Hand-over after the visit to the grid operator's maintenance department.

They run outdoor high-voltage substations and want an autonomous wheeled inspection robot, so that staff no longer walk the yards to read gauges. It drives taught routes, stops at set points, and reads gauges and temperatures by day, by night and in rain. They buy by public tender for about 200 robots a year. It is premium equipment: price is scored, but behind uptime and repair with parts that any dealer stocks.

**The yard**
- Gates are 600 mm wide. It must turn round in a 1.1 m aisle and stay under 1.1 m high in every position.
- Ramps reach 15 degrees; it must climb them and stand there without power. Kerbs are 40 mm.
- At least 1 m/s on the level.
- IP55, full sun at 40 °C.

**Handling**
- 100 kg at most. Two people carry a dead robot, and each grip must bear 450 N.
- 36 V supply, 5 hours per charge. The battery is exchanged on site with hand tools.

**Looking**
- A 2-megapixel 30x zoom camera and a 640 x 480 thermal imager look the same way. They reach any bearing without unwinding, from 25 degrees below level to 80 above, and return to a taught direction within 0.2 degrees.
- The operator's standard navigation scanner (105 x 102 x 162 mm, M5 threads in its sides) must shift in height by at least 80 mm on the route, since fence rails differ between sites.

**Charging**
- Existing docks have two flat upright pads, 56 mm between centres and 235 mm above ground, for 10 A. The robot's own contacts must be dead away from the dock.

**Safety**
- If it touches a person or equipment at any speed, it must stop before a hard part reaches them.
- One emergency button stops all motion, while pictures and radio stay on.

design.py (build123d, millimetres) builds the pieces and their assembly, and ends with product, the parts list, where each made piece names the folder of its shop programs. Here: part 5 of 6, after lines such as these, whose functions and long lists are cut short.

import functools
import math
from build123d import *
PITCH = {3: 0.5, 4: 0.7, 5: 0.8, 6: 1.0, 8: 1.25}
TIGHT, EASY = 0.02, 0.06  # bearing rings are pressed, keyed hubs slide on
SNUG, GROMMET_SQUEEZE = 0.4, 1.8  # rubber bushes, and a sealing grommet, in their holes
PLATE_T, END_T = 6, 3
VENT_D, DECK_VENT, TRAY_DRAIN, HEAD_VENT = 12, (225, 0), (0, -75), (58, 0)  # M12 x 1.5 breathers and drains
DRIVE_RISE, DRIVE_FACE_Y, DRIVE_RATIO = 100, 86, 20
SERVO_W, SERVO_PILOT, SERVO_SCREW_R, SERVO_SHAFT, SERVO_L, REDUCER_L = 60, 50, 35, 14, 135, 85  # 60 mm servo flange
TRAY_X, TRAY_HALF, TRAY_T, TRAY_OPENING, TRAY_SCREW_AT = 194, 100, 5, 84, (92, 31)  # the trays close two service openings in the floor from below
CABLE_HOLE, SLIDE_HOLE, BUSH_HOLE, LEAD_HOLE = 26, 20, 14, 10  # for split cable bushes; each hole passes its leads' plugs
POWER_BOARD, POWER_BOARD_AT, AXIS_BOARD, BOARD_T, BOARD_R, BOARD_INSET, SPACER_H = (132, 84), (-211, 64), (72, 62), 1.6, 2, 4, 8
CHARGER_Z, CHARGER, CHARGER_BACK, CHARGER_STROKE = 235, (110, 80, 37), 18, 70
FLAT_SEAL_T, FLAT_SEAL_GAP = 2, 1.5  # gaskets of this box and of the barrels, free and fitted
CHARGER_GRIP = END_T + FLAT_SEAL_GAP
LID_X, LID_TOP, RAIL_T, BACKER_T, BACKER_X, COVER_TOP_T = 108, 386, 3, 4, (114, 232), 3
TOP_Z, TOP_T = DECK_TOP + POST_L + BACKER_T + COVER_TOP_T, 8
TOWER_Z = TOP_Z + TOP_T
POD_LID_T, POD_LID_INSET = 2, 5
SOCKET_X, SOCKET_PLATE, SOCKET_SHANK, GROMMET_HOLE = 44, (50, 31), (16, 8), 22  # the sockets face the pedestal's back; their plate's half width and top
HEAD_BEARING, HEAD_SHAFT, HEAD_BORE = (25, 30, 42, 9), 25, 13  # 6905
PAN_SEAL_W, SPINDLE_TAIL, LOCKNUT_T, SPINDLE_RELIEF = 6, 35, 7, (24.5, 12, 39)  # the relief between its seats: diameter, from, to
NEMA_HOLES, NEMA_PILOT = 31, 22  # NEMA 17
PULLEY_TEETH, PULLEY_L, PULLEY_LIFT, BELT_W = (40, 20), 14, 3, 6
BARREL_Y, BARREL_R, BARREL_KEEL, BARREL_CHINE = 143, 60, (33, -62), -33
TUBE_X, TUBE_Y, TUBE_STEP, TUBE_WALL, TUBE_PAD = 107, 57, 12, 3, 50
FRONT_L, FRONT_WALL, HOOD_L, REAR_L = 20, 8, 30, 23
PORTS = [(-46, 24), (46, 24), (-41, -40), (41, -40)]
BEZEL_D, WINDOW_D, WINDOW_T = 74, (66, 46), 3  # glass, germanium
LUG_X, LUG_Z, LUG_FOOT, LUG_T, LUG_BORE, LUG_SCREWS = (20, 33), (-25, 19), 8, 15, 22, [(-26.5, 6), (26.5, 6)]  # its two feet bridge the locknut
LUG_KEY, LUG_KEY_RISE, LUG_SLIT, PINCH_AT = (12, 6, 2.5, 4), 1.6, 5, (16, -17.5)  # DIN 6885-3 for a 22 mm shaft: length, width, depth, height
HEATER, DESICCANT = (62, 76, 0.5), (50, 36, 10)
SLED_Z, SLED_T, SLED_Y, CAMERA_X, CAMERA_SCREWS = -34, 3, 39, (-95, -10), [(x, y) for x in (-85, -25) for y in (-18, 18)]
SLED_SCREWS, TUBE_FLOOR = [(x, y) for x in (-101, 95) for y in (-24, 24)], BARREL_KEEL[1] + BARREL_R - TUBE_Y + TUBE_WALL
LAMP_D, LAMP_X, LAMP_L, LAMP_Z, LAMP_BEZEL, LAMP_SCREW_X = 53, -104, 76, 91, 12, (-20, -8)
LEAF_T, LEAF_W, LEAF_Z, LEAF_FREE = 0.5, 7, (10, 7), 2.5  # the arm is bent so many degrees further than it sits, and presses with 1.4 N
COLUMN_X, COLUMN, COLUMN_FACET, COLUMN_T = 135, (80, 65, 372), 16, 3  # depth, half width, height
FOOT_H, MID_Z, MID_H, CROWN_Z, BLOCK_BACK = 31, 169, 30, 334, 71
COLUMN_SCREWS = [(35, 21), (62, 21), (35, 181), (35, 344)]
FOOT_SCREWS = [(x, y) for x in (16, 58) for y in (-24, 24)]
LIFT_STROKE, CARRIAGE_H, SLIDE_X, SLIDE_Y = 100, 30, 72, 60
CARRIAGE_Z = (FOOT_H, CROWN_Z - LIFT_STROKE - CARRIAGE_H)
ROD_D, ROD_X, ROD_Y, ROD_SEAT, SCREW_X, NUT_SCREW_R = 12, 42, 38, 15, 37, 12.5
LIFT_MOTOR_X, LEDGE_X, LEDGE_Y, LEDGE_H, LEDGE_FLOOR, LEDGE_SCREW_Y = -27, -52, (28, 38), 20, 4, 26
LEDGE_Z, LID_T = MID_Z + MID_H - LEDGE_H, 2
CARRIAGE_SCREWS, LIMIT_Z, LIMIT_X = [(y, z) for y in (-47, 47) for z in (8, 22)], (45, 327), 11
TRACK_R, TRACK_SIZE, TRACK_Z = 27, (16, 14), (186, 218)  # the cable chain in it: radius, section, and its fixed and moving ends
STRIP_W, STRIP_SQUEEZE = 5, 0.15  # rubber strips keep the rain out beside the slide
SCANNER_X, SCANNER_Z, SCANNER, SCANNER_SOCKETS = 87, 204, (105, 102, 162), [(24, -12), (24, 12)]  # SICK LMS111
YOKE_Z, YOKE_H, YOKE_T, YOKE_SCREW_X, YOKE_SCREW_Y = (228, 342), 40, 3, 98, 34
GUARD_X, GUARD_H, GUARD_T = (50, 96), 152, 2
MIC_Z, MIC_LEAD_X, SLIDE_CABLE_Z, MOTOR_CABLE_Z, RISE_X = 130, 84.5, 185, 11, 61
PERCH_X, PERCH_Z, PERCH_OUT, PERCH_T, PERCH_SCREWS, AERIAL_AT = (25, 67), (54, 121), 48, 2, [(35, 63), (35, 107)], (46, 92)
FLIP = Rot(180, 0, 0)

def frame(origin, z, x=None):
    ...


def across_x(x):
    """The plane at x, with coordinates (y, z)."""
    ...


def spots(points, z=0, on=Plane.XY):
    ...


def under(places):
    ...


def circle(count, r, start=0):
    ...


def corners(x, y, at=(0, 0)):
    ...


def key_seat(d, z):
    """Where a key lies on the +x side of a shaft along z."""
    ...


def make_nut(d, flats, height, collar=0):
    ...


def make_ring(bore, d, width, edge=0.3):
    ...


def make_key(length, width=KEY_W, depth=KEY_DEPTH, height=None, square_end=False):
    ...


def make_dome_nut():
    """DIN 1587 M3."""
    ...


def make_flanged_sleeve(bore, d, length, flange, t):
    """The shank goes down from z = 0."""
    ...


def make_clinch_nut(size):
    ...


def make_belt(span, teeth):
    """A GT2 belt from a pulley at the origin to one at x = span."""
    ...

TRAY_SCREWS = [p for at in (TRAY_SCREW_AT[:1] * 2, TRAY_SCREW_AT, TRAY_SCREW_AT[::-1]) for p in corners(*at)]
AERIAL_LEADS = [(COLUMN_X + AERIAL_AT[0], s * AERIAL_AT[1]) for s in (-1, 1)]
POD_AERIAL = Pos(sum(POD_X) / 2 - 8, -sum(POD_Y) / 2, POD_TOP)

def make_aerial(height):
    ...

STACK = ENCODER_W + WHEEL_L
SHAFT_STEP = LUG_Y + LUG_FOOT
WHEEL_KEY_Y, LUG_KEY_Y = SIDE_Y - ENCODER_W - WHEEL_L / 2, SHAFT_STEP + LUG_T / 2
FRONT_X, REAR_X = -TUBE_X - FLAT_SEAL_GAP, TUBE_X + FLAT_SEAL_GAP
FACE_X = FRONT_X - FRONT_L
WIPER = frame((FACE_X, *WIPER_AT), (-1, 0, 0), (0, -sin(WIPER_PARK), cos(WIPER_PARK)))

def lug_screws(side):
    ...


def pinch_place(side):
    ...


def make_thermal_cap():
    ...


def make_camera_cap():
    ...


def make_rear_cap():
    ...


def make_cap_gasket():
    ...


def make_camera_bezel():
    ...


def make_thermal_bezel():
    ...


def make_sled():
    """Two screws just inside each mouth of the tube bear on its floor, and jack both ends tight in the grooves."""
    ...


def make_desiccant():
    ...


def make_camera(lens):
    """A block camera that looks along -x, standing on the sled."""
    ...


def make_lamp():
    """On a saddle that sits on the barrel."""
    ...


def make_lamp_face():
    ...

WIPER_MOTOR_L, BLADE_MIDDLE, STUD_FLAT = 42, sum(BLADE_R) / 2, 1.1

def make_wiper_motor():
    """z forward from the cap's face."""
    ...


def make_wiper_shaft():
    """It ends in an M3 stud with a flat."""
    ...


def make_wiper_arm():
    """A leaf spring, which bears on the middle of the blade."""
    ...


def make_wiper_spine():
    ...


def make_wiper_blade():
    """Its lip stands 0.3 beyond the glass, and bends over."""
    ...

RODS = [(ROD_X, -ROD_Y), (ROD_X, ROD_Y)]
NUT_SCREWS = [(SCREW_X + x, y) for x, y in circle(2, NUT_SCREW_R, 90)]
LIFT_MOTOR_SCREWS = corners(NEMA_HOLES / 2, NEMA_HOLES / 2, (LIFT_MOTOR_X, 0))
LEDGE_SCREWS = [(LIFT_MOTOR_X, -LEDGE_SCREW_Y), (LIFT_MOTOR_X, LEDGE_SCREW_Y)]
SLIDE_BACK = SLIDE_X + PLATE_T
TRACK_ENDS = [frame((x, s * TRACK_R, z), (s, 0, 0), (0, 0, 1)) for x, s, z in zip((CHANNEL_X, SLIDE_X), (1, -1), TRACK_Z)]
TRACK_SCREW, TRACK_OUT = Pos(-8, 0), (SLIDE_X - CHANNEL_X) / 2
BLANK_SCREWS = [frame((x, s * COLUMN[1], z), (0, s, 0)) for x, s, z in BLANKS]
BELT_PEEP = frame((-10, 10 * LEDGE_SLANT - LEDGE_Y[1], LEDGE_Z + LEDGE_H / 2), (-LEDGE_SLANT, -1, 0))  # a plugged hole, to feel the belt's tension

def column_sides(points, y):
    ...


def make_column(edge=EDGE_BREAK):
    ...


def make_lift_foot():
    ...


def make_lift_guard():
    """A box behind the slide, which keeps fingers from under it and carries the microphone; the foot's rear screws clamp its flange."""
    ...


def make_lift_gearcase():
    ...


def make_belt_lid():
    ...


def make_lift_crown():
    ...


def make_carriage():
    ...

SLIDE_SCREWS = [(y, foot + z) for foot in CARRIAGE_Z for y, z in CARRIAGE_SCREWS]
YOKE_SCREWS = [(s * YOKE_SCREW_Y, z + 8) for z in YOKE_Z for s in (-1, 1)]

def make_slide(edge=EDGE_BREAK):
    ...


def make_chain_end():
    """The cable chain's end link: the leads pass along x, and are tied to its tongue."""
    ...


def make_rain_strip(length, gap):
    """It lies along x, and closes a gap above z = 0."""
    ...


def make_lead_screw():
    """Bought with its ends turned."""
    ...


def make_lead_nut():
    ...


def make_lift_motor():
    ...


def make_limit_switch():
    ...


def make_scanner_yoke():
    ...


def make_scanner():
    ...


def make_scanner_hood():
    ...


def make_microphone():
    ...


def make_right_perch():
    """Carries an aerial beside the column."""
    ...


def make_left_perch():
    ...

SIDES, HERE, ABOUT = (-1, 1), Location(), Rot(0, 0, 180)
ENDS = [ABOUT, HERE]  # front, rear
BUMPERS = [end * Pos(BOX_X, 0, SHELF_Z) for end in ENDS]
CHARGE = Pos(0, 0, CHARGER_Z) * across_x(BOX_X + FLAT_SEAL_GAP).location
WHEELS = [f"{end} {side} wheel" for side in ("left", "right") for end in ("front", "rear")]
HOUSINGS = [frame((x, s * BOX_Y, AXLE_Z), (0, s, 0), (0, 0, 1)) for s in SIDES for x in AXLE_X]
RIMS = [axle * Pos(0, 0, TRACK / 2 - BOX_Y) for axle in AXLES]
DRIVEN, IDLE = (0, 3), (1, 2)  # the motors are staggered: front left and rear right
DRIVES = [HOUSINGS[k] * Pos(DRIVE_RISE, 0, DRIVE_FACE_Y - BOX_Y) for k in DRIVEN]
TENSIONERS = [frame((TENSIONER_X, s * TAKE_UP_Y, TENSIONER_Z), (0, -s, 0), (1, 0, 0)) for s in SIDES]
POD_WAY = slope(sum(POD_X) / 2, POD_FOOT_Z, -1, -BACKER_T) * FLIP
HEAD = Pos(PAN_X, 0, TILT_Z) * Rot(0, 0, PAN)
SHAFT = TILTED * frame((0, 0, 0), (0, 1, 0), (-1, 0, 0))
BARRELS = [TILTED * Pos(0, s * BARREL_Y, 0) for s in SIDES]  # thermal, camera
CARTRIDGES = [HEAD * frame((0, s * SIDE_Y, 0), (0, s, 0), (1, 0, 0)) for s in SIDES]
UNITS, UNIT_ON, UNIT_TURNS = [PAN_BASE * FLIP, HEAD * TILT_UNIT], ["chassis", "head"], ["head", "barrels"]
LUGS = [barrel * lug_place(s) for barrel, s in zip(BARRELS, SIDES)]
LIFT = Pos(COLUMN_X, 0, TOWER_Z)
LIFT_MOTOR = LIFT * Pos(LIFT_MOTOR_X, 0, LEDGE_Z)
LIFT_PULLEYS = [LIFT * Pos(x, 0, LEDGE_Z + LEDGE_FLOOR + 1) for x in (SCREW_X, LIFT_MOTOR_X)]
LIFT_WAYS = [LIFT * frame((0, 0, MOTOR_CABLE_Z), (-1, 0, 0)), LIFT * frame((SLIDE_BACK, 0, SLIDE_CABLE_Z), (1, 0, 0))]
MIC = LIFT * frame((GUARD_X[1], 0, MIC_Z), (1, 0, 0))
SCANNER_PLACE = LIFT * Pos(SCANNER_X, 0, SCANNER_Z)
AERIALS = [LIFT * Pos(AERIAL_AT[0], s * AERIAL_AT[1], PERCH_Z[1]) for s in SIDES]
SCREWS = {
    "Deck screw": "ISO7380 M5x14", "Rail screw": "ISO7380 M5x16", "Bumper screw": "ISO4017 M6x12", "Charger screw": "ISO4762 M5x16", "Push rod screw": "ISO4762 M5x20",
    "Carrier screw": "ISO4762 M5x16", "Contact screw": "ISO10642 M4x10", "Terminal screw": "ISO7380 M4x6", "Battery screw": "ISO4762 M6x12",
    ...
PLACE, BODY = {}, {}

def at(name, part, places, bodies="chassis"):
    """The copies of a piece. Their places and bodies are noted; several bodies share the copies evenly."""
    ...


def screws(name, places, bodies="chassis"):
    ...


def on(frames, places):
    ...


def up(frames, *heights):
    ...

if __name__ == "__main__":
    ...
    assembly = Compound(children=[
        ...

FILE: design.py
        *at("Lug key", make_key(*LUG_KEY), [SHAFT * key_seat(LUG_BORE, s * LUG_KEY_Y) for s in SIDES], "barrels"),  # Lug key
        *screws("Pinch screw", [place * pinch_place(s) for place, s in zip(LUGS, SIDES)], "barrels"),  # Pinch screw
        *screws("Lug screw", [barrel * p for barrel, s in zip(BARRELS, SIDES) for p in lug_screws(s)], "barrels"),  # Lug screw
        *at("Thermal cap", make_thermal_cap(), BARRELS[:1], "barrels"),  # Thermal cap
        *at("Camera cap", make_camera_cap(), BARRELS[1:], "barrels"),  # Camera cap
        *at("Rear cap", make_rear_cap(), BARRELS, "barrels"),  # Rear cap
        *at("Cap gasket", make_cap_gasket(), on(BARRELS, [across_x(s * (TUBE_X + FLAT_SEAL_GAP / 2) - FLAT_SEAL_T / 2).location for s in SIDES]), "barrels"),  # Cap gasket
        *screws("Cap screw", on(BARRELS, under(spots(PORTS, on=across_x(FACE_X + 4.5))) + spots(PORTS, on=across_x(REAR_X + REAR_L - 7.5))), "barrels"),  # Cap screw
        *at("Thermal bezel", make_thermal_bezel(), (faces := on(BARRELS, [across_x(FACE_X).location * FLIP]))[:1], "barrels"),  # Thermal bezel
        *at("Camera bezel", make_camera_bezel(), faces[1:], "barrels"),  # Camera bezel
        *at("Thermal window", make_ring(0, WINDOW_D[1], WINDOW_T), up(faces[:1], -WINDOW_T), "barrels"),  # Thermal window
        *at("Camera window", make_ring(0, WINDOW_D[0], WINDOW_T), up(faces[1:], -WINDOW_T), "barrels"),  # Camera window
        *at("Window heater", make_ring(*HEATER, 0.1), under(up(faces, -FRONT_WALL - 2)), "barrels"),  # Window heater
        *at("Desiccant", make_desiccant(), on(BARRELS, [across_x(REAR_X + REAR_L - 4).location * FLIP]), "barrels"),  # Desiccant
        *at("Sled", make_sled(), up(BARRELS, SLED_Z), "barrels"),  # Sled
        *screws("Sled screw", on(BARRELS, spots(SLED_SCREWS, TUBE_FLOOR + 30)), "barrels"),  # Sled screw
        *at("Thermal imager", make_camera(46), BARRELS[:1], "barrels"),  # Thermal imager
        *at("Zoom camera", make_camera(58), BARRELS[1:], "barrels"),  # Zoom camera
        *screws("Camera screw", on(BARRELS, under(spots(CAMERA_SCREWS, SLED_Z))), "barrels"),  # Camera screw
        *at("Lamp", make_lamp(), BARRELS[1:], "barrels"),  # Lamp
        *at("Lamp face", make_lamp_face(), [lamp := BARRELS[1] * frame((LAMP_X + 5, 0, LAMP_Z), (-1, 0, 0), (0, -1, 0))], "barrels"),  # Lamp face
        *at("Lamp lens", make_ring(0, 13, 3.5), on([lamp], spots(circle(3, 11, 10))), "barrels"),  # Lamp lens
        *screws("Lamp screw", on(BARRELS[1:], [Pos(x, 0, BARREL_R + 5) for x in LAMP_SCREW_X]), "barrels"),  # Lamp screw

        *at("Wiper motor", make_wiper_motor(), [wiper := BARRELS[1] * WIPER], "barrels"),  # Wiper motor
        *at("Wiper shaft", make_wiper_shaft(), [wiper], "wiper"),  # Wiper shaft
        *at("Wiper arm", make_wiper_arm(), [wiper], "wiper"),  # Wiper arm
        *at("Wiper nut", make_dome_nut(), up([wiper], LEAF_Z[0] + LEAF_T), "wiper"),  # Wiper nut
        *at("Wiper spine", make_wiper_spine(), [wiper], "wiper"),  # Wiper spine
        *screws("Blade screw", [wiper * Pos(BLADE_MIDDLE, 0, LEAF_Z[1] + LEAF_T)], "wiper"),  # Blade screw
        *at("Wiper blade", make_wiper_blade(), [wiper], "wiper"),  # Wiper blade

        *at("Lift foot", make_lift_foot(), [LIFT]),  # Lift foot
        *at("Lift guard", make_lift_guard(), [LIFT]),  # Lift guard
        *screws("Foot screw", on([LIFT], under(spots(FOOT_SCREWS, -TOP_T)))),  # Foot screw
        *at("Lift gearcase", make_lift_gearcase(), [LIFT]),  # Lift gearcase
        *at("Lift crown", make_lift_crown(), [LIFT]),  # Lift crown
        *at("Column", make_column(), [LIFT]),  # Column
        *screws("Column screw", on([LIFT], column_sides(COLUMN_SCREWS, COLUMN[1]))),  # Column screw
        *screws("Blanking screw", on([LIFT], BLANK_SCREWS)),  # Blanking screw
        *screws("Belt case screw", [LIFT * BELT_PEEP]),  # Belt case screw
        *at("Side strip", make_rain_strip(COLUMN[2] - 4, COLUMN[1] - COLUMN_T - SLIDE_Y), [LIFT * frame((SLIDE_X + PLATE_T / 2, s * (COLUMN[1] - COLUMN_T), 4), (0, -s, 0), (0, 0, 1)) for s in SIDES]),  # Side strip
        *at("Top strip", make_rain_strip(2 * SLIDE_Y, SLIDE_X - BLOCK_BACK), [LIFT * frame((BLOCK_BACK, -SLIDE_Y, COLUMN[2] - STRIP_W / 2), (1, 0, 0), (0, 1, 0))]),  # Top strip
        *at("Chain end", make_chain_end(), chain_ends := on([LIFT], TRACK_ENDS), ["chassis", "slide"]),  # Chain end
        *screws("Chain end screw", on(chain_ends, [TRACK_SCREW * Pos(0, 0, 2)]), ["chassis", "slide"]),  # Chain end screw
        *at("Guide rod", make_ring(0, ROD_D, CROWN_Z - FOOT_H + 2 * ROD_SEAT, 0.8), on([LIFT], spots(RODS, FOOT_H - ROD_SEAT))),  # Guide rod
        *at("Carriage", make_carriage(), carriages := up([LIFT], *CARRIAGE_Z), "slide"),  # Carriage
        *at("Bush", make_ring(ROD_D + 0.05, 16 + 2 * TIGHT, CARRIAGE_H), on(carriages, spots(RODS)), "slide"),  # Bush
        *at("Lead screw", make_lead_screw(), [LIFT * Pos(SCREW_X, 0)], "lead screw"),  # Lead screw
        *at("Lead nut", make_lead_nut(), [carriages[0] * Pos(SCREW_X, 0, CARRIAGE_H)], "slide"),  # Lead nut
        *screws("Nut screw", on(carriages[:1], spots(NUT_SCREWS, CARRIAGE_H + 4)), "slide"),  # Nut screw
        *at("Slide", make_slide(), [LIFT], "slide"),  # Slide
        *screws("Slide screw", on([LIFT], spots(SLIDE_SCREWS, on=across_x(SLIDE_BACK))), "slide"),  # Slide screw
        *at("Lift motor", make_lift_motor(), [LIFT_MOTOR]),  # Lift motor
        *at("Lift motor shaft", make_ring(0, 8, 30 + LEDGE_H - 1), up([LIFT_MOTOR], -30), "lift rotor"),  # Lift motor shaft
        *screws("Lift motor screw", on([LIFT], spots(LIFT_MOTOR_SCREWS, LEDGE_Z + LEDGE_FLOOR))),  # Lift motor screw
        *at("Lift belt", make_belt(SCREW_X - LIFT_MOTOR_X, 2 * PULLEY_TEETH[:1]), LIFT_PULLEYS[1:]),  # Lift belt
        *at("Belt lid", make_belt_lid(), up([LIFT], MID_Z + MID_H)),  # Belt lid
        *screws("Belt lid screw", on([LIFT], spots(LEDGE_SCREWS, MID_Z + MID_H + LID_T))),  # Belt lid screw
        *at("Limit switch", make_limit_switch(), limits := on([LIFT], spots([(0, z) for z in LIMIT_Z], on=across_x(COLUMN_T)))),  # Limit switch
        *screws("Limit screw", under(up(limits, -COLUMN_T))),  # Limit screw
        *at("Scanner yoke", make_scanner_yoke(), up([LIFT], *YOKE_Z), "slide"),  # Scanner yoke
        *screws("Yoke screw", on([LIFT], spots(YOKE_SCREWS, on=across_x(SLIDE_BACK + YOKE_T))), "slide"),  # Yoke screw
        *at("Scanner", make_scanner(), [SCANNER_PLACE], "slide"),  # Scanner
        *at("Scanner hood", make_scanner_hood(), [SCANNER_PLACE], "slide"),  # Scanner hood
        *screws("Scanner screw", on([LIFT], column_sides([(YOKE_SCREW_X, z) for z in YOKE_Z], SCANNER[1] / 2 + YOKE_T)), "slide"),  # Scanner screw
        *at("Microphone", make_microphone(), [MIC]),  # Microphone
        *at("Microphone nut", make_nut(12, 17, 4), under(up([MIC], -GUARD_T))),  # Microphone nut
        *at("Left perch", make_left_perch(), [LIFT]),  # Left perch
        *at("Right perch", make_right_perch(), [LIFT]),  # Right perch
        *screws("Perch screw", on([LIFT], column_sides(PERCH_SCREWS, COLUMN[1] + PERCH_T))),  # Perch screw
        *at("Perch nut", make_clinch_nut(4), on([LIFT], under(column_sides(PERCH_SCREWS, COLUMN[1] - COLUMN_T)))),  # Perch nut
        *at("Aerial", make_aerial(175), AERIALS),  # Aerial
        *at("Cable bush", make_flanged_sleeve(BUSH_HOLE - 2, BUSH_HOLE + SNUG, 7, BUSH_HOLE + 3, 1.5), [LIFT_WAYS[0], POD_WAY]),  # Cable bush
        *at("Slide bush", make_flanged_sleeve(SLIDE_HOLE - 6, SLIDE_HOLE + SNUG, PLATE_T, SLIDE_HOLE + 3, 1.5), LIFT_WAYS[1:], "slide"),  # Slide bush
        *at("Lead bush", make_flanged_sleeve(2.5, LEAD_HOLE + SNUG, TOP_T + COVER_TOP_T + BACKER_T, LEAD_HOLE + 3, 1), [*spots(AERIAL_LEADS, TOWER_Z), LIFT * Pos(MIC_LEAD_X, 0, -TOP_T) * FLIP]),  # Lead bush
        *at("Tower bush", make_flanged_sleeve(CABLE_HOLE - 4, CABLE_HOLE + SNUG, TOP_T, CABLE_HOLE + 4, 1.5), under(spots([(COLUMN_X + RISE_X, 0)], TOP_Z))),  # Tower bush
        *at("Aerial nut", make_nut(6, 10, 5.2, 1.8), under(up(AERIALS, -PERCH_T) + up([POD_AERIAL], -POD_LID_T))),  # Aerial nut
    ])

    # ==================================================================== the product

    AL, SHEET, CAST, STAINLESS = "aluminium 6061-T6", "aluminium 5052-H32", "aluminium A356", "stainless steel 304"
    BLACK, BLUE, IVORY, WHITE, BARE = "#1b1c1d paint", "#5578ad paint", "#e9e7db paint", "#dde0da paint", "aluminium"
    MADE = {
        (SHEET, BLACK): "Floor, Left wall, Right wall, Front wall, Rear wall, Top flange, Battery cheek, Tensioner pad, Deck, Hatch collar, Riser, Column, Box lid, Lift guard, Belt lid, Left perch, Right perch",
        (SHEET, "#46484a paint"): "Front shelf, Rear shelf, Front rib, Rear rib, Fascia",
        (SHEET, BLUE): "Front skirt, Rear skirt, Cover top, Lid",
        (SHEET, WHITE): "Pedestal front, Left cheek, Right cheek, Left apron, Right apron, Wing lug, Pedestal back, Pedestal top",
        (SHEET, BARE): "Power tray, Computer tray, Battery bar, Lid rail, Left backer, Right backer, Rim ring, Stand, Stand web, Socket plate, Slip bracket, Stepper plate, Sled, Scanner yoke",
        ("aluminium 6063-T6", BLUE): "Sonar tube",
        ("aluminium 6063-T6", BARE): "Post",
        ("aluminium 6063-T6", IVORY): "Thermal tube, Camera tube",
        (AL, BARE): "Bearing housing, Hub cap, Motor plate, Motor pillar, Front plate, Rear plate, Pan plate, Worm block, Thermal lug, Camera lug, Carriage",
        (AL, "#1b1c1d anodised"): "Cartridge, Thermal bezel, Camera bezel, Lift foot, Lift gearcase, Lift crown, Slide",
        (AL, IVORY): "Side plate",
        (CAST, IVORY): "Pan base, Tilt housing, Thermal cap, Camera cap, Rear cap",
        (CAST, "#c9cacb paint"): "Rim",
        ("aluminium 7075-T6", BARE): "Hub",
        ("steel C45", "zinc steel"): "End washer, Axle spacer",
        ("steel C45", "blackened steel"): "Axle, Sprocket, Pinion, Worm",
        (STAINLESS, "stainless steel"): "Tilt shaft, Seal sleeve, Pan spacer, Name plate, Tensioner plate",
        ("stainless spring steel 301", "stainless steel"): "Wiper arm",
        (STAINLESS, BLACK): "Spindle",
        ("copper", "copper"): "Contact",
        ("brass C360", "brass"): "Contact rod",
        ("acetal (POM)", "white plastic"): "Tensioner, Chain guide",
        ("PA12", "white plastic"): "Slip dog",
        ("acetal (POM)", "black plastic"): "Charger box, Contact carrier",
        ("PA12", IVORY): "Rear cover",
        ("PA12", BLACK): "Aerial box",
        ("rubber EPDM", "black rubber"): "Deck gasket, Cap gasket, Charger gasket",
        ("rubber NBR", "black rubber"): "Housing gasket, Tray gasket",  # fibre-filled nitrile sheet
        ("foam", "black foam"): "Hatch seal, Back seal",
        ("FR4", "green plastic"): "Power board, Axis board",
    }

    def thread(d, place, length, male=False, pitch=None):
        """A thread that goes down from a place."""
        return {"male": male, "d": d, "pitch": pitch or PITCH[d], "from": list(place.position), "to": list((place * Pos(0, 0, -length)).position)}

    def threads(d, places, length):
        return [thread(d, p, length) for p in places]

    def bought(name, grams, finish, *lists, material="steel"):
        return {"bought": name, "grams": grams, "finish": finish, "material": material, **({"threads": list(lists)} if lists else {})}

    SERVO_NAME, REDUCER_NAME = "servo motor 60 mm 36 V 400 W 3000 rpm with encoder and 24 V adjustable spring brake, set to 0.6 to 0.66 N m", f"planetary reducer 60 mm {DRIVE_RATIO}:1, 45 N m, 3.2 kN radial"
    STEPPER_NAME, LIFT_NAME = "closed-loop stepper motor NEMA 17 24 V 1.5 A 0.45 N m with encoder", "servo gearmotor 40 mm 24 V 50 W 5:1 with encoder and built-in driver"
    PUSH_NAME, WIPER_NAME = "linear actuator 24 V 100 N, 70 mm stroke, with limit switches", "geared DC motor 13 mm 24 V 0.3 N m with angle sensor and sealed shaft"
    BLADE_NAME = "wiper blade 48 long with stainless spine, M3"
    SLIP_NAME, LEAD_NAME = "capsule slip ring 22 mm, 12 ways 2 A and two Ethernet links, with drive flats", "stainless lead screw Tr12x2 with bronze flange nut"
    SCANNER_NAME, LAMP_NAME, LIGHT_NAME = "laser scanner SICK LMS111 24 V 8 W", "LED spot lamp 12 V 3 W IP66", "LED panel light 16 mm 12 V 0.5 W IP67"
    BOUGHT = {
        "Deck gland": bought("cable gland M25x1.5", 15, "black plastic", thread(25, HERE, 8, True, 1.5), material="PA6"),
        "Front gland seal": bought("slit sealing insert for an M25 gland, 4 holes", 3, "black rubber", material="rubber NBR"),
        "Rear gland seal": bought("slit sealing insert for an M25 gland, 8 holes", 2.3, "black rubber", material="rubber NBR"),
        "Stop button": bought("emergency stop switch 22 mm, latching, normally closed, 3 A IP65", 60, "#c8281e plastic", thread(22, HERE, 14, True, 1), material="PA6"),
        "Key switch": bought("key switch 22 mm 3 A IP65", 70, "chrome", thread(22, HERE, 14, True, 1), material="zinc"),
        "Panel washer": bought("sealing washer for a 22 mm switch", 0.4, "black rubber", material="rubber NBR"),
        "Deck gland washer": bought("sealing washer for an M25 gland", 0.3, "black rubber", material="rubber NBR"),
        "Edge gland washer": bought("sealing washer for an M12 gland", 0.1, "black rubber", material="rubber NBR"),
        "Panel nut": bought("panel nut M22x1", 4, "black plastic", thread(22, FLIP, 5, pitch=1), material="PA6"),
        "Battery": bought("LiFePO4 battery pack 36 V 50 Ah with BMS protection, thermistor, charge port, CAN and two webbing grips 250 long", 17000, "#30353c paint"),
        "Battery pad": bought("self-adhesive rubber strip 20 x 3", 13.5, "black rubber", material="rubber EPDM"),
        "Wiring duct": bought("self-adhesive wiring duct 35 x 35 with cover", 38, "light grey plastic", material="PVC"),
        "Bumper nut": bought("self-clinching blind nut M6, closed end", 7, "stainless steel", thread(6, Pos(0, 0, 8), 9.4)),
        "Housing nut": bought("self-clinching blind nut M6, closed end", 7, "stainless steel", thread(6, Pos(0, 0, 8), 9.4)),
        "Earth lug": bought("ring terminal M6 for 10 mm2, tinned", 1.2, "zinc steel", material="copper"),
        "Tower bush": bought(f"split cable bush (grommet) for a {CABLE_HOLE} mm hole", 2, "black rubber", material="rubber EPDM"),
        "Cable bush": bought(f"split cable bush (grommet) for a {BUSH_HOLE} mm hole", 0.6, "black rubber", material="rubber EPDM"),
        "Slide bush": bought(f"split cable bush (grommet) for a {SLIDE_HOLE} mm hole", 1.6, "black rubber", material="rubber EPDM"),
        "Tower socket": bought("M12 panel socket 8 ways 2 A IP67, M16x1.5, with leads; coded apart for power and Ethernet", 20, "chrome", thread(16, HERE, SOCKET_SHANK[1], True, 1.5), thread(12, Pos(0, 0, 12), 9, True, 1), material="brass"),
        "Socket nut": bought("panel nut M16x1.5", 3, "brass", thread(16, FLIP, 3, pitch=1.5), material="brass"),
        "Tower grommet": bought(f"slit sealing grommet for a {GROMMET_HOLE} mm hole, 3 leads", 4, "black rubber", material="rubber EPDM"),
        "Breather": bought("membrane breather M12x1.5 IP67, with O-ring", 1.5, "light grey plastic", thread(VENT_D, HERE, TRAY_T, True, 1.5), material="PA6"),
        "Drain": bought("one-way condensate drain M12x1.5 IP66, with O-ring", 1.5, "black plastic", thread(VENT_D, HERE, TRAY_T, True, 1.5), material="PA6"),
        "Window heater": bought("self-adhesive ring heater 62 x 76, 12 V 3 W, self-limiting at 45 C, with thermostat and thermal fuse", 1, "orange plastic", material="silicone"),
        "Desiccant": bought("self-adhesive silica gel pack in polyester fleece, 50 x 36 x 10", 14, "white plastic", material="PET"),
        "Ethernet coupler": bought("twin Ethernet coupler for latching 4-way plugs 7 x 4, self-adhesive", 6, "black plastic", material="PA6"),
        "Plug": bought("M12 angled plug IP67, moulded on its lead", 9, "black plastic", thread(12, FLIP, 8, pitch=1), material="PA6"),
        "Chain end": bought(f"end link, with its half of a cable chain 10 x 10 inside, R{TRACK_R}, 220 long", 12, "black plastic", material="PA6"),
        "Side strip": bought("self-adhesive rubber strip 5 x 2.3, flocked", 5, "black rubber", material="rubber EPDM"),
        "Top strip": bought("self-adhesive rubber strip 5 x 1.2, flocked", 0.8, "black rubber", material="rubber EPDM"),
        "Cover seal": bought("self-adhesive closed-cell EPDM foam tape 3 x 1.5, 560 long", 0.5, "black rubber", material="foam"),
        "Tensioner sleeve": bought("knurled compression limiter M6, 10 x 14", 5, "stainless steel"),
        "Block spacer": bought("spacer sleeve 5.3x10x8", 3.5, "stainless steel"),
        "Eccentric": bought("eccentric spacer M5, 0.8 throw", 3, "stainless steel"),
        "Worm shim": bought("laminated shim 18x22x0.5, peeled until the worm has no end play", 0.5, "stainless steel"),
        "Worm wheel": bought("throated worm wheel DIN 3975, module 1.25, 50 teeth, for 40 mm centres, bore 25 with keyway", 313, "bronze", material="phosphor bronze"),
        "Lead bush": bought(f"split cable bush (grommet) for a {LEAD_HOLE} mm hole", 1.4, "black rubber", material="rubber EPDM"),
        "Tilt shim": bought("laminated shim 25x30x1, peeled to the shaft's end play", 1.7, "stainless steel"),
        "Servo driver": bought("servo driver 36 V 15 A, 45 A peak, CAN, with enable and two inhibit inputs, brake switch and braking chopper", 450, "black paint", material="aluminium"),
        "Contactor": bought("DC contactor 100 A, coil 24 V 2 W, with normally closed mirror contact", 200, "black plastic", material="PBT-GF30"),
        "Precharger": bought("precharge module 60 V, 47 ohm, fused, control 24 V, with coil output", 25, "black plastic", material="PBT-GF30"),
        "Converter": bought("DC-DC converter 36 V to 24 V 12 A, base-cooled, with remote on-off", 280, "aluminium", material="aluminium"),
        "Brake resistor": bought("braking resistor 2 x 3.3 ohm 50 W, aluminium-housed", 40, "aluminium", material="aluminium"),
        "Computer": bought("fanless computer 24 V 25 W, base-cooled, with CAN and RS-485", 1200, "dark grey paint", material="aluminium"),
        "Network switch": bought("Ethernet switch 24 V 3 W, 5 ports, one with 24 V PoE", 180, "dark grey paint", material="aluminium"),
        "Radio": bought("radio bridge 5.8 GHz 24 V 6 W with remote control receiver", 220, "light grey paint", material="aluminium"),
        "Inertial unit": bought("inertial sensor 5 V 0.5 W", 40, "orange paint", material="aluminium"),
        "Main fuse": bought("two-way fuse block 58 V with blade fuses of 60 A and 10 A", 70, "black plastic", material="PBT-GF30"),
        "Dock diode": bought("ideal diode module 60 V 20 A with a 15 A blade fuse", 50, "black plastic", material="PBT-GF30"),
        "Board spacer": bought("hexagon spacer M3x8, male and female", 1.2, "brass", thread(3, HERE, 4, True), thread(3, Pos(0, 0, SPACER_H), 6), material="brass"),
        "Safety edge": bought("pressure-sensitive safety edge switch, normally closed, 30 x 28, 490 long, 4 mm to switch and 16 mm of overtravel", 260, "#2c2d2f rubber", material="rubber EPDM"),
        "Edge gland": bought("cable gland M12x1.5", 4, "black plastic", thread(12, HERE, 8, True, 1.5), material="PA6"),
        "Gland nut": bought("gland nut M12x1.5", 0.7, "black plastic", thread(12, FLIP, 4, pitch=1.5), material="PA6"),
        "Push rod case": bought(PUSH_NAME, 110, "black plastic", material="aluminium"),
        "Push rod": bought(PUSH_NAME, 30, "chrome", thread(5, Pos(0, 0, CHARGER_GRIP + CHARGER_BACK), 10)),
        "Axle seal": bought("shaft seal 30x47x7", 10, "black rubber", material="rubber NBR"),
        "Pan seal": bought("shaft seal 30x42x6", 7, "black rubber", material="rubber NBR"),
        "Tilt seal": bought("shaft seal 30x38x5", 4, "black rubber", material="rubber NBR"),
        "Axle key": bought("parallel key DIN 6885 AB 6x6x32", 9, "steel"),
        "Pinion key": bought("parallel key DIN 6885 A 5x5x25", 5, "steel"),
        "Servo key": bought("parallel key DIN 6885 A 5x5x20", 4, "steel"),
        "Head key": bought("parallel key DIN 6885 A 8x7x16", 6, "steel"),
        "Lug key": bought("parallel key DIN 6885-3 A 6x4x12", 2, "steel"),
        "Tyre": bought("tyre 300 x 78 for an 8 inch split rim, block tread, foam-filled", 1900, "#2a2a2b rubber", material="rubber NR"),
        "Reducer": bought(REDUCER_NAME, 920, "aluminium", *threads(5, spots(circle(4, SERVO_SCREW_R, 45)) + under(spots(circle(4, SERVO_SCREW_R, 45), -REDUCER_L)), 12)),
        "Reducer input": bought(REDUCER_NAME, 100, "steel"),
        "Reducer output": bought(REDUCER_NAME, 125, "steel"),
        "Servo": bought(SERVO_NAME, 1650, "black paint"),
        "Servo rotor": bought(SERVO_NAME, 150, "steel"),
        "Drive chain": bought("roller chain 06B-1, 44 links", 170, "blackened steel"),
        "Side chain": bought("roller chain 06B-1, 102 links", 400, "blackened steel"),
        "Sonar": bought("ultrasonic sensor 34 mm 12 V 0.2 W RS-485 IP67, 3 m range, 60 degree cone", 25, "black plastic", material="ABS"),
        "Handle": bought("bow handle 84 mm, counterbored for M5", 110, "chrome", material="zinc"),
        "Knob": bought("star knob M6x10", 18, "black plastic", thread(6, HERE, 10, True), material="PA6"),
        "Remote aerial": bought("whip antenna 433 MHz, M6 stud", 20, "stainless steel", thread(6, HERE, 10, True)),
        "Aerial": bought("whip antenna 5.8 GHz, M6 stud", 25, "stainless steel", thread(6, HERE, 10, True)),
        "Light": bought(LIGHT_NAME, 14, "dark grey paint", thread(16, HERE, 14, True, 1), material="aluminium"),
        "Light lens": bought(LIGHT_NAME, 1, "#fff3cf plastic", material="PC"),
        "Light nut": bought("panel nut M16x1", 3, "brass", thread(16, FLIP, 4, pitch=1), material="brass"),
        "Head bearing outer": bought("ball bearing 6905 25x42x9", 27, "steel"),
        "Head bearing inner": bought("ball bearing 6905 25x42x9", 15, "steel"),
        "Locknut": bought("locknut KM5 M25x1.5", 25, "steel", thread(HEAD_SHAFT, FLIP, LOCKNUT_T, pitch=1.5)),
        "Slip ring": bought(SLIP_NAME, 30, "black plastic", material="PBT-GF30"),
        "Slip rotor": bought(SLIP_NAME, 12, "black plastic", material="PBT-GF30"),
        "Encoder ring": bought("magnetic ring 25x44x8 for an absolute encoder", 45, "steel"),
        "Encoder reader": bought("absolute encoder read head 5 V, 17 bit", 8, "black plastic", material="PBT-GF30"),
        "Stepper": bought(STEPPER_NAME, 410, "black paint", *threads(3, spots(corners(NEMA_HOLES / 2, NEMA_HOLES / 2)), 4.5)),
        "Stepper rotor": bought(STEPPER_NAME, 9, "steel"),
        "Pulley": bought("timing pulley GT2 40 teeth, bore 8", 12, "aluminium", thread(3, frame((8, 0, 11.5), (1, 0, 0)), 4), material="aluminium"),
        "Small pulley": bought("timing pulley GT2 20 teeth, bore 5", 5, "aluminium", thread(3, frame((8, 0, 11.5), (1, 0, 0)), 5.5), material="aluminium"),
        "Head belt": bought("timing belt GT2 150 x 6", 2, "black rubber", material="rubber CR"),
        "Lift belt": bought("timing belt GT2 208 x 6", 3, "black rubber", material="rubber CR"),
        "Thermal window": bought("germanium window 46 x 3, coated", 26, "#23262e glass", material="glass"),
        "Camera window": bought("glass window 66 x 3, coated", 26, "#14161a clear", material="glass"),
        "Thermal imager": bought("thermal camera 640 x 480, 12 V 4 W, Ethernet", 520, "black paint", *threads(3, under(spots(CAMERA_SCREWS, SLED_Z + SLED_T)), 6), material="aluminium"),
        "Zoom camera": bought("zoom camera 2 megapixel 30x, 12 V 5 W, Ethernet", 380, "black paint", *threads(3, under(spots(CAMERA_SCREWS, SLED_Z + SLED_T)), 6), material="aluminium"),
        "Lamp": bought(LAMP_NAME, 230, "aluminium", material="aluminium"),
        "Lamp face": bought(LAMP_NAME, 5, "black plastic", material="PC"),
        "Lamp lens": bought(LAMP_NAME, 1, "#eef0d0 plastic", material="PC"),
        "Wiper motor": bought(WIPER_NAME, 30, "steel", thread(8, HERE, FRONT_WALL, True)),
        "Wiper shaft": bought(WIPER_NAME, 4, "stainless steel", thread(3, Pos(0, 0, LEAF_Z[0] + 3.5), 3.5, True)),
        "Wiper blade": bought(BLADE_NAME, 0.4, "black rubber", material="rubber EPDM"),
        "Wiper spine": bought(BLADE_NAME, 2.5, "stainless steel", thread(3, Pos(BLADE_MIDDLE, 0, LEAF_Z[1]), 4), material=STAINLESS),
        "Guide rod": bought("hardened ground shaft 12 h6 x 333", 295, "chrome"),
        "Bush": bought("sintered bronze bush 12x16x30", 18, "bronze", material="sintered bronze"),
        "Lead screw": bought(LEAD_NAME, 120, "stainless steel", material=STAINLESS),
        "Lead nut": bought(LEAD_NAME, 48, "bronze", material="phosphor bronze"),
        "Lift motor": bought(LIFT_NAME, 780, "black paint", *threads(3, spots(corners(NEMA_HOLES / 2, NEMA_HOLES / 2)), 8)),
        "Lift motor shaft": bought(LIFT_NAME, 19, "steel"),
        "Limit switch": bought("inductive proximity sensor 24 V, 3 mm range on aluminium", 12, "orange plastic", thread(4, FLIP, 8), material="PBT-GF30"),
        "Scanner": bought(SCANNER_NAME, 900, "#d3d2c8 paint", *threads(5, column_sides([(YOKE_SCREW_X - SCANNER_X, z - SCANNER_Z) for z in YOKE_Z], SCANNER[1] / 2), 9),
                          *[thread(12, place, 12, True, 1) for place in spots(SCANNER_SOCKETS)], material="aluminium"),
        "Scanner hood": bought(SCANNER_NAME, 200, "black plastic", material="PC"),
        "Microphone": bought("outdoor USB microphone 5 V with windscreen, M12", 45, "light grey plastic", thread(12, HERE, GUARD_T + 4, True, 1.5), material="ABS"),
        "Microphone nut": bought("gland nut M12x1.5", 0.7, "black plastic", thread(12, FLIP, 4, pitch=1.5), material="PA6"),
        **{name: {"bought": size, "finish": "stainless steel"} for name, size in SCREWS.items()},
        **{name: {"bought": size} for name, size in {
            "Tensioner washer": "ISO7089 M6", "Adjusting washer": "ISO7089 M6", "Aerial nut": "ISO7040 M6", "Clinch nut": "CLINCH M6", "Perch nut": "CLINCH M4", "Handle nut": "ISO7040 M5",
            "Housing washer": "ISO7089 M6", "Plate washer": "ISO7089 M6", "Rod O-ring": "ORING 9.5x2.5", "Shaft O-ring": "ORING 35.5x2", "Wiper nut": "DIN1587 M3",
            "Block pivot": "ISO2338 4x40", "Side dowel": "ISO2338 4x12", "Stop pin": "ISO2338 8x30", "Wheel bearing outer": "BEARING 6204",
            "Wheel bearing inner": "BEARING 6204", "Small bearing outer": "BEARING 608", "Small bearing inner": "BEARING 608"}.items()},
    }
    PIECES = {name: {"folder": name.lower().replace(" ", "_"), "material": material, "finish": finish} for (material, finish), names in MADE.items() for name in names.split(", ")}
    PIECES["Spindle"]["threads"] = [thread(HEAD_SHAFT, Pos(0, 0, 1 - STACK), LOCKNUT_T + 3, True, 1.5)]
    PIECES["Tilt shaft"]["threads"] = [thread(HEAD_SHAFT, end * Pos(0, 0, SHAFT_STEP), LOCKNUT_T + 3, True, 1.5) for end in (HERE, FLIP)]
    PIECES["Wiper arm"]["flexible"] = True

    def copies(names, share=0, of=1):
        """Copies by name; a piece's name stands for all its copies, or for one share of them."""
        found = []
        for name in names.split(", "):
            own = [name] if name in PLACE else [c for c in PLACE if c.rpartition("-")[0] == name]
            found += own if name in PLACE else own[share * len(own) // of:(share + 1) * len(own) // of]
        return found

    def joined(kind, many, few):
        """Joins each of many to its own one of few."""
        many, few = copies(many), copies(few)
        return [[c, few[k * len(few) // len(many)], kind] for k, c in enumerate(many)]

    def point(place, *xyz):
        return [round(v, 3) for v in (place * Pos(*xyz)).position]

    def way(place, *xyz):
        return [round(b - a, 6) for a, b in zip(place.position, (place * Pos(*xyz)).position)]

    X, Y, Z, NX, NY, NZ = (1, 0, 0), (0, 1, 0), (0, 0, 1), (-1, 0, 0), (0, -1, 0), (0, 0, -1)

    def put(names, side, travel, by=None, share=0, of=1):
        """One step; side is along the axes of the place "by", or else of the first copy."""
        names = copies(names, share, of)
        return [{"put": names, "from": way(PLACE[names[0]] if by is None else by, *side), "travel": travel}]

    def route(names, by, *moves, share=0, of=1):
        return [{"put": copies(names, share, of), "path": [way(by, *move) for move in moves]}]

    def each(names, side, travel, share=0, of=1):
        """Every copy along its own axes; those that come the same way share a step."""
        steps = {}
        for c in copies(names, share, of):
            steps.setdefault((c.rpartition("-")[0], *[round(v, 4) + 0 for v in way(PLACE[c], *side)]), []).append(c)
        return [{"put": cs, "from": way(PLACE[cs[0]], *side), "travel": travel} for cs in steps.values()]

    def fix(names, share=0, of=1):
        return [step for name in names.split(", ") for step in each(name, Z, float(SCREWS.get(name.rpartition("-")[0] or name).rpartition("x")[2]) + 3, share, of)]

    def reach(names, side, travel, *then, share=0, of=1):
        """Comes in by "then", in the robot's axes, and goes home along its own."""
        return [{"put": step["put"], "path": [[travel * v for v in step["from"]], *(then or [(0, 0, 280)])]} for step in each(names, side, travel, share, of)]

    def aside(name, steps, side, travel, by=HERE):
        return [{"group": name, "steps": steps}, {"put": ["@" + name], "from": way(by, *side), "travel": travel}]

    def first(names, share=0, of=1):
        return [{"put": copies(names, share, of)}]

    def wound(names):
        return [{"put": [c], "in_place": "wound"} for c in copies(names)]

    def bearing(kind, n, side, travel):
        return put(f"{kind} bearing outer-{n}, {kind} bearing inner-{n}", side, travel)

    def axle_unit(k):
        n, place = k + 1, HOUSINGS[k]
        inner = [f"Sprocket-{n}", f"Sprocket-{5 + DRIVEN.index(k)}" if k in DRIVEN else f"Axle spacer-{1 + IDLE.index(k)}", f"End washer-{2 * k + 1}"]
        return [
            *aside(f"axle {n}", [
                *first(f"Bearing housing-{n}"), *bearing("Wheel", 2 * k + 1, NZ, 20), *put(f"Axle-{n}", Z, 95), *bearing("Wheel", 2 * k + 2, Z, 60),
                *put(f"Axle key-{2 * k + 1}", Z, 8), *reach(f"Axle key-{2 * k + 2}", Z, 5, way(place, 0, 0, 40)), *put(f"Axle seal-{n}", Z, 45), *put(f"Hub-{n}", Z, 45), *put(f"End washer-{2 * k + 2}", Z, 10),
                *fix(f"Axle bolt-{2 * k + 2}"), *put(f"Housing gasket-{n}", NZ, 60)], Z, 60, place),
            *[step for c in copies("Housing washer, Housing screw", k, 4) for step in reach(c, Z, 28 if "screw" in c else 3, way(place, *tuple((place.inverse() * PLACE[c]).position)[:2], 0))],
            *[step for c in inner for step in put(c, NZ, 40, place)], *fix(f"Axle bolt-{2 * k + 1}")]

    def drive_unit(k):
        n = k + 1
        return [
            *put("Motor pillar", NZ, 20, None, k, 2), *fix("Pillar screw", k, 2),
            {"group": f"drive {n}", "steps": [
                *first("Reducer, Reducer input, Reducer output", k, 2),
                *aside(f"servo {n}", [*first("Servo, Servo rotor", k, 2), *put(f"Servo key-{n}", Z, 8)], NZ, 40, DRIVES[k]), *fix("Servo screw", k, 2),
                *put(f"Motor plate-{n}", Z, 40), *fix("Reducer screw", k, 2), *put(f"Pinion key-{n}", Z, 8), *put(f"Pinion-{n}", Z, 25), *fix(f"Pinion screw-{n}")]},
            {"put": [f"@drive {n}"], "path": [(0, 0, 74), (0, SIDES[k] * 6, 0), (0, 0, 110)]}, *each("Plate washer", Z, 10, k, 2), *fix("Plate screw", k, 2)]

    def chain_tackle(k):
        n, s = k + 1, SIDES[k]
        return [
            *route(f"Chain guide-{n}", HERE, (0, 0, 3), (187, 0, 0), (0, 0, 232), (0, -s * 30, 0), (0, 0, 60)), *each("Guide screw", Z, 290, k, 2),
            {"group": f"tensioner {n}", "steps": [*first(f"Tensioner-{n}"), *put(f"Tensioner sleeve-{n}", NZ, 18), *put(f"Tensioner plate-{n}", NZ, 10, TENSIONERS[k]),
                                                  *put(f"Tensioner washer-{n}", Z, 10), *fix(f"Tensioner screw-{n}")]},
            {"put": [f"@tensioner {n}"], "path": [(-35, 0, 0), (0, -s * 60, 0), (0, 0, 180)]}, *each("Adjusting washer", Z, 10, k, 2), *fix("Adjusting screw", k, 2)]

    def wheel(k):
        return [*aside(WHEELS[k], [*first(f"Rim-{k + 1}"), *put(f"Tyre-{k + 1}", NZ, 80), *put(f"Rim ring-{k + 1}", NZ, 15), *fix("Ring screw", k, 4)], Z, 90, RIMS[k]),
                *fix("Wheel bolt", k, 4), *put(f"Hub cap-{k + 1}", Z, 12)]

    def bumper(k, end):
        return [*aside(f"{end} bumper", [*first(f"{end} shelf-1"), *put(f"Fascia-{k + 1}", NZ, 40), *put(f"{end} rib", NZ, 60, HERE), *put(f"Safety edge-{k + 1}", X, 60)], X, 30, BUMPERS[k]),
                *fix("Bumper screw", k, 2)]

    def end_cover(k, end, extra=()):
        return [*put(f"Riser-{k + 1}", Z, 70), *fix("Riser screw", k, 2), *aside(f"{end} cover", [
            *first(f"{end} skirt-1"), *put("Sonar tube", NZ, 70, HERE, k, 2), *each("Sonar", Z, 70, k, 2), *put(f"Cover top-{k + 1}", NX, 150),
            *each("Left backer, Right backer", NX, 150, k, 2), *fix("Skirt screw", k, 2), *each("Handle", Z, 10, k, 2), *each("Handle screw", Z, 40, k, 2), *each("Handle nut", Z, 10, k, 2),
            *extra], Z, 90)]

    def board_steps(name, k):
        return [*each("Board spacer", Z, 8, k, 2), *put(name, Z, 10), *(reach("Board screw", Z, 25, share=k, of=2) if k == 1 else fix("Board screw", k, 2))]

    def worm_unit(k):
        n, unit = k + 1, UNITS[k]
        return [
            *aside(f"worm {n}", [
                *first(f"Worm block-{n}"), *put(f"Worm shim-{n}", Z, 60), *aside(f"worm shaft {n}", [*first(f"Worm-{n}"), *bearing("Small", 2 * k + 1, NZ, 12), *bearing("Small", 2 * k + 2, Z, 32)], Y, 60, unit),
                *put(f"Stepper plate-{n}", NZ, 25), *fix("Step plate screw", k, 2)], X, 60, unit),
            *put(f"Block pivot-{n}", Z, 45), *put(f"Eccentric-{n}, Block spacer-{n}", Z, 30), *fix("Block screw, Eccentric screw", k, 2), *put("Stepper, Stepper rotor", NZ, 25, None, k, 2), *fix("Stepper screw", k, 2),
            *put(f"Pulley-{n}", Z, 18), *put(f"Small pulley-{n}", Z, 18), *fix(f"Pulley screw-{n}, Small pulley screw-{n}"), *wound(f"Head belt-{n}")]

    def cartridge(k):
        """The press bears on the sleeve, and so on the inner ring alone."""
        n = k + 1
        return [*aside(f"cartridge {n}", [*first(f"Cartridge-{n}"), *bearing("Head", k + 3, NZ, 12), *put(f"Tilt seal-{n}", Z, 8),
                                          *aside(f"sleeve {n}", [*first(f"Seal sleeve-{n}"), *put(f"Shaft O-ring-{n}", Z, 8)], Z, 10, CARTRIDGES[k])], Z, 50, CARTRIDGES[k]),
                *fix("Cartridge screw", k, 2)]

    def barrel(k, kind, camera, lamp_steps=(), wiper_steps=()):
        n, place = k + 1, BARRELS[k]
        return [
            *put(f"Lug key-{n}", Z, 8),
            *aside(f"{kind} barrel", [*first(f"{kind} tube-1"), *put(f"{kind} lug-1", X, 145), *fix("Lug screw", k, 2), *lamp_steps], (0, SIDES[k], 0), 36, place),
            *put(f"Pinch screw-{n}", Z, 130),
            *aside(f"{kind} sled", [*first(f"Sled-{n}"), *fix("Sled screw", k, 2), *put(camera, Z, 10), *fix("Camera screw", k, 2)], NX, 230, place),
            *put(f"Cap gasket-{2 * k + 1}", NZ, 20),
            *aside(f"{kind} front", [*first(f"{kind} cap-1"), *put(f"{kind} bezel-1", NZ, 25), *put(f"{kind} window-1", Z, 35), *put(f"Window heater-{n}", Z, 15), *wiper_steps], NX, 40, place),
            *put(f"Cap gasket-{2 * k + 2}", Z, 10), *aside(f"{kind} back", [*first(f"Rear cap-{n}"), *put(f"Desiccant-{n}", Z, 25)], X, 15, place), *fix("Cap screw", k, 2)]

    CHASSIS_STEPS = [
        *first("Floor"), *[step for n, nuts in ((1, "Clinch nut-1, Clinch nut-7"), (2, "Clinch nut-2")) for step in aside(f"cheek {n}", [*first(f"Battery cheek-{n}"), *put(nuts, Z, 10)], Z, 20)],
        *[step for k, side in enumerate(("Left", "Right")) for step in aside(f"{side} side", [*first(f"{side} wall"), *put(f"Tensioner pad-{k + 1}", Z, 10, TENSIONERS[k]), *each("Housing nut", Z, 10, k, 2)], Z, 20)],
        *[step for k, end in enumerate(("Front", "Rear")) for step in aside(f"{end} end", [*first(f"{end} wall"), *each("Bumper nut", Z, 10, k, 2)], Z, 20)], *put("Top flange", Z, 10),
        *[step for k in range(2) for step in chain_tackle(k)],
        *[step for k in range(2) for step in route("Wiring duct", ENDS[k], (170, 0, 0), (0, -40, 0), (0, 0, 100), share=k, of=2)],
        *each("Edge gland washer, Edge gland", Z, 12), *reach("Gland nut", Z, 40), *bumper(0, "Front"), *bumper(1, "Rear"), *each("Panel washer, Stop button, Key switch", Z, 50), *each("Panel nut", NZ, 40),
        *[step for k in range(4) for step in axle_unit(k)], *wound("Side chain"),
        *put("Charger gasket", Z, 10), *aside("charger", [*first("Charger box"), *put("Rod O-ring", NZ, 8)], Z, 10, CHARGE),
        *reach("Charger screw", Z, 40), *route("Push rod case, Push rod", HERE, (-45, 0, 0), (0, 0, 150)), *reach("Push rod screw", Z, 130),
        *aside("contacts", [*first("Contact carrier"), *each("Contact rod", NZ, 20), *each("Contact", Z, 10), *fix("Contact screw")], Z, 120, CHARGE), *fix("Carrier screw, Terminal screw"),
        *drive_unit(0), *drive_unit(1), *wound("Drive chain"), *put("Deck gasket", Z, 10),
        *put("Earth lug-1", Z, 10), *fix("Earth screw-1"),
        *aside("deck", [*first("Deck"), *put("Hatch collar-1", Z, 20), *put("Hatch collar-2", Z, 20), *each("Post", Z, 10), *fix("Post screw"), *put("Earth lug-2", Z, 10), *fix("Earth screw-2"),
                        *each("Network switch, Radio, Inertial unit, Main fuse, Dock diode", Z, 10), *fix("Hanging screw"), *board_steps("Power board-1", 0),
                        *each("Deck gland washer, Deck gland, Breather-1", Z, 12), *each("Front gland seal, Rear gland seal", Z, 20)], Z, 50),
        *[step for k in range(2) for step in aside(f"rail {k + 1}", [*first("Lid rail", k, 2), *[s for c in copies("Clinch nut")[2 + 2 * k:4 + 2 * k] for s in put(c, Z, 10)]], Z, 20)],
        *fix("Deck screw, Rail screw"),
        *[step for k in range(4) for step in wheel(k)]]
    # What is serviced goes in last, so that it comes out of the finished robot: both trays downward, the battery through its hatch and then to the side.
    SERVICE_STEPS = [
        *aside("power tray", [*first("Power tray"), *each("Servo driver, Contactor, Precharger, Converter, Brake resistor, Drain-1", Z, 10), *put(", ".join(copies("Unit screw")[:-2]), Z, 10), *put("Tray gasket-1", Z, 90)], NZ, 90),
        *aside("computer tray", [*first("Computer tray"), *each("Computer, Drain-2", Z, 10), *put(", ".join(copies("Unit screw")[-2:]), Z, 10), *put("Tray gasket-2", Z, 90)], NZ, 90), *fix("Tray screw"),
        *route("Battery", HERE, (0, 0, 290), (0, 330, 0)), *aside("bar", [*first("Battery bar"), *put("Battery pad", NZ, 10)], Z, 75),
        *[step for c, s in zip(copies("Battery screw"), SIDES) for step in reach(c, Z, 100, (0, s * 150, 0))]]
    HEAD_STEPS = [
        *first("Tilt housing"), *put("Spindle", NZ, 12), *fix("Neck screw"), *put("Side dowel", NZ, 10), *put("Name plate", Z, 30), *put("Breather-2", Z, 10), *put("Ethernet coupler", Z, 150),
        *aside("tilt drive", [
            *first("Side plate"), *cartridge(1), *put("Encoder reader-2", Z, 10), *fix("Reader screw", 1, 2),
            *aside("tilt shaft", [*first("Tilt shaft"), *put("Head key-2", Z, 8), *put("Stop pin", Z, 10), *put("Worm wheel-2", NZ, 80), *put("Encoder ring-2", NZ, 60)], NZ, 55, SHAFT),
            *worm_unit(1)], Y, 200, HEAD),
        *fix("Side screw"), *put("Tilt shim", NZ, 55), *cartridge(0), *each("Locknut-2, Locknut-3", Z, 30),
        *aside("pan base", [*first("Pan base"), *bearing("Head", 1, NZ, 12), *put("Pan spacer", Z, 52), *bearing("Head", 2, Z, 20), *put("Pan seal", Z, 10), *put("Pedestal top", NZ, 15), *put("Pan plate", NZ, 15), *fix("Base bolt")], NZ, 110),
        *put("Encoder reader-1", Z, 10), *fix("Reader screw", 0, 2), *put("Encoder ring-1", Z, 50), *put("Head key-1", Z, 8), *put("Worm wheel-1", Z, 40), *put("Locknut-1", Z, 20), *put("Slip dog", Z, 20),
        *worm_unit(0), *put("Slip bracket", Z, 50), *fix("Bracket screw"), *put("Slip ring, Slip rotor", Z, 20), *fix("Slip ring screw")]
    # The head stays open until its leads are plugged and the tilt worm's backlash is set, with both bearings and both barrels on.
    COVER_STEPS = [*aside("inspection cover", [*first("Rear cover"), *put("Cover seal", NX, 30), *put("Axis board-2", Z, 30), *put("Tilt board screw", Z, 30)], X, 30, HEAD), *fix("Cover screw")]
    LIFT_STEPS = [
        *first("Lift foot"), *bearing("Small", 5, Z, 10), *each("Guide rod", Z, 20),
        *aside("lower carriage", [*first("Carriage-1"), *each("Bush", Z, 35, 0, 2), *put("Lead nut, Lead screw", Z, 45), *fix("Nut screw")], Z, 330),
        *aside("gearcase", [*first("Lift gearcase"), *bearing("Small", 6, NZ, 10)], Z, 185), *put("Pulley-3", Z, 170), *fix("Pulley screw-3"),
        *aside("upper carriage", [*first("Carriage-2"), *each("Bush", Z, 35, 1, 2)], Z, 150), *put("Lift crown", Z, 20),
        *aside("column", [*first("Column"), *each("Limit switch", Z, 80), *fix("Limit screw"), *put("Cable bush-1", Z, 10), *reach("Perch nut", Z, 6, (90, 0, 0))], NX, 140), *fix("Column screw"),
        *aside("lift motor", [*first("Lift motor, Lift motor shaft"), *put("Pulley-4", Z, 20), *fix("Pulley screw-4")], NZ, 25), *fix("Lift motor screw"),
        *wound("Lift belt"), *put("Belt lid", NX, 60), *fix("Belt lid screw, Belt case screw, Blanking screw"), *put("Chain end-1", Z, 30), *fix("Chain end screw-1"),
        *put("Top strip", Z, 12), *reach("Side strip", Z, 3, (20, 0, 0)),
        *aside("slide", [*first("Slide"), *put("Chain end-2", Z, 10), *fix("Chain end screw-2"), *put("Slide bush", Z, 10)], X, 30), *fix("Slide screw"), *each("Scanner yoke", X, 15), *fix("Yoke screw"),
        *put("Scanner, Scanner hood", X, 30), *fix("Scanner screw"), *put("Plug-4, Plug-5", Z, 10),
        *aside("guard", [*first("Lift guard"), *put("Microphone", Z, 10), *put("Microphone nut", Z, 20)], X, 50),
        *aside("rear plate", [*first("Rear plate"), *put("Tower bush", Z, 12)], NZ, 10), *fix("Foot screw"), *put("Lead bush-3", Z, 18)]
    ORDER = [
        *CHASSIS_STEPS, *end_cover(0, "Front"),
        *end_cover(1, "Rear", [*put("Cable bush-2", Z, 10), *put("Aerial box", Z, 100), *fix("Box screw")]),
        *aside("box lid", [*first("Box lid"), *put("Remote aerial", Z, 14), *put("Aerial nut-3", Z, 14)], Z, 20), *fix("Box lid screw"),
        *put("Front plate", Z, 10), *fix("Post bolt", 0, 2), *put("Tower grommet", Z, 12),
        *aside("stand", [*first("Stand"), *put("Stand web", NZ, 10), *put("Socket plate", Z, 10)], Z, 20), *each("Tower socket, Socket nut", Z, 12),
        *fix("Stand screw"), *board_steps("Axis board-1", 1),
        *aside("head", HEAD_STEPS, Z, 110), *fix("Pan plate screw"), *put("Plug-2", Z, 25), *put("Plug-1, Plug-3", Z, 25),
        *aside("pedestal", [*first("Pedestal front"), *each("Left cheek, Right cheek, Left apron, Right apron", X, 20), *each("Wing lug", Z, 20),
                            *[step for k in range(4) for step in put("Light, Light lens", Z, 25, None, k, 4)],
                            *[step for c in copies("Light nut") for step in reach(c, NZ, 20, (0, -PLACE[c].position.Y, 0), (0, 0, -110))]], NX, 160),
        *aside("back", [*first("Pedestal back"), *put("Back seal", NZ, 10)], X, 20), *fix("Pedestal screw"),
        *barrel(0, "Thermal", "Thermal imager"),
        *barrel(1, "Camera", "Zoom camera", [*put("Lamp, Lamp face, Lamp lens", Z, 10), *fix("Lamp screw")],
                [*put("Wiper motor, Wiper shaft", NZ, 35), *aside("wiper", [*first("Wiper spine, Wiper blade"), *put("Wiper arm", Z, 5), *fix("Blade screw")], Z, 35, wiper), *put("Wiper nut", Z, 8)]),
        *COVER_STEPS,
        *aside("lift", LIFT_STEPS, Z, 30), *fix("Post bolt", 1, 2), *put("Lead bush-1, Lead bush-2", Z, 18), *put("Left perch", NY, 10), *put("Right perch", Y, 10), *fix("Perch screw"),
        *each("Aerial", Z, 14), *[step for c, s in zip(copies("Aerial nut"), SIDES) for step in reach(c, Z, 14, (-40, s * 10, 0))],
        *SERVICE_STEPS, *aside("lid", [*first("Lid"), *put("Hatch seal", NZ, 50)], Z, 40), *each("Knob", Z, 14)]

    # Every screw without a nylon-insert nut, and each locknut, is set with medium thread-locker; where a screw passes into the chassis, the tilt housing or
    # a barrel, this seals its thread and head too. Chains, worms and the lead screw are greased.
    JOINS = [
        *joined("weld", "Left wall, Right wall, Front wall, Rear wall, Battery cheek", "Floor"), *joined("weld", "Left wall, Right wall, Front wall, Rear wall", "Top flange"),
        *joined("weld", "Front wall, Rear wall", "Left wall"), *joined("weld", "Front wall, Rear wall", "Right wall"),
        *joined("weld", "Front rib, Rear rib", "Front shelf, Rear shelf"), *joined("weld", "Fascia", "Front shelf, Rear shelf"), *joined("weld", "Front rib, Rear rib", "Fascia"),
        *joined("weld", "Sonar tube", "Front skirt, Rear skirt"), *joined("weld", "Hatch collar", "Deck"), *joined("weld", "Hatch collar-1", "Hatch collar-2"),
        *joined("weld", "Left cheek, Right cheek, Left apron, Right apron", "Pedestal front"),
        *joined("weld", "Left apron, Right apron", "Left cheek, Right cheek"), *joined("weld", "Wing lug", "Left cheek, Right cheek"), *joined("weld", "Stand web, Socket plate", "Stand"),
        *joined("weld", "Tensioner pad", "Left wall, Right wall"),
        *joined("glue", "Safety edge", "Fascia"), *joined("glue", "Sonar", "Sonar tube"), *joined("glue", "Hatch seal", "Lid"), *joined("glue", "Name plate", "Tilt housing"),
        *joined("glue", "Thermal bezel, Camera bezel", "Thermal cap, Camera cap"), *joined("glue", "Thermal window, Camera window", "Thermal bezel, Camera bezel"),
        *joined("glue", "Back seal", "Pedestal back"), *joined("glue", "Side strip", "Column"), *joined("glue", "Top strip", "Lift crown"), *joined("glue", "Lamp face, Lamp lens", "Lamp"),
        *joined("glue", "Battery pad", "Battery bar"), *joined("glue", "Wiring duct", "Left wall, Right wall"),
        *joined("glue", "Cover seal", "Rear cover"), *joined("glue", "Ethernet coupler", "Tilt housing"), *joined("glue", "Slip dog", "Spindle"),
        *joined("glue", "Window heater", "Thermal bezel, Camera bezel"), *joined("glue", "Desiccant", "Rear cap"),
        *joined("glue", ", ".join(copies("Small bearing outer")[:4]), "Worm block"),  # retaining compound
        *joined("glue", "Side plate", "Tilt housing"), *joined("glue", "Cartridge", "Tilt housing, Side plate"), *joined("glue", "Pan base, Left cheek, Right cheek, Pedestal front", "Pedestal top"),
        *joined("glue", "Pedestal front, Left apron, Right apron", "Front plate"), *joined("glue", "Belt lid", "Lift gearcase"),
        *joined("glue", "Lamp", "Camera tube"), *joined("glue", "Aerial box", "Rear skirt"), *joined("glue", "Box lid", "Aerial box"),
        *joined("press", "Wheel bearing outer", "Bearing housing"), *joined("press", "Wheel bearing inner", "Axle"), *joined("press", "Axle seal", "Bearing housing"),
        *joined("press", "Tyre, Hub cap", "Rim, Rim"), *joined("press", "Head bearing outer", "Pan base-1, Pan base-1, Cartridge"), *joined("press", "Head bearing inner", "Spindle, Tilt shaft"),
        *joined("press", "Pan seal", "Pan base"), *joined("press", "Tilt seal", "Cartridge"), *joined("press", "Small bearing inner", "Worm, Lead screw"),
        *joined("press", "Small bearing outer-5, Small bearing outer-6", "Lift foot, Lift gearcase"), *joined("press", "Tensioner sleeve", "Tensioner"),
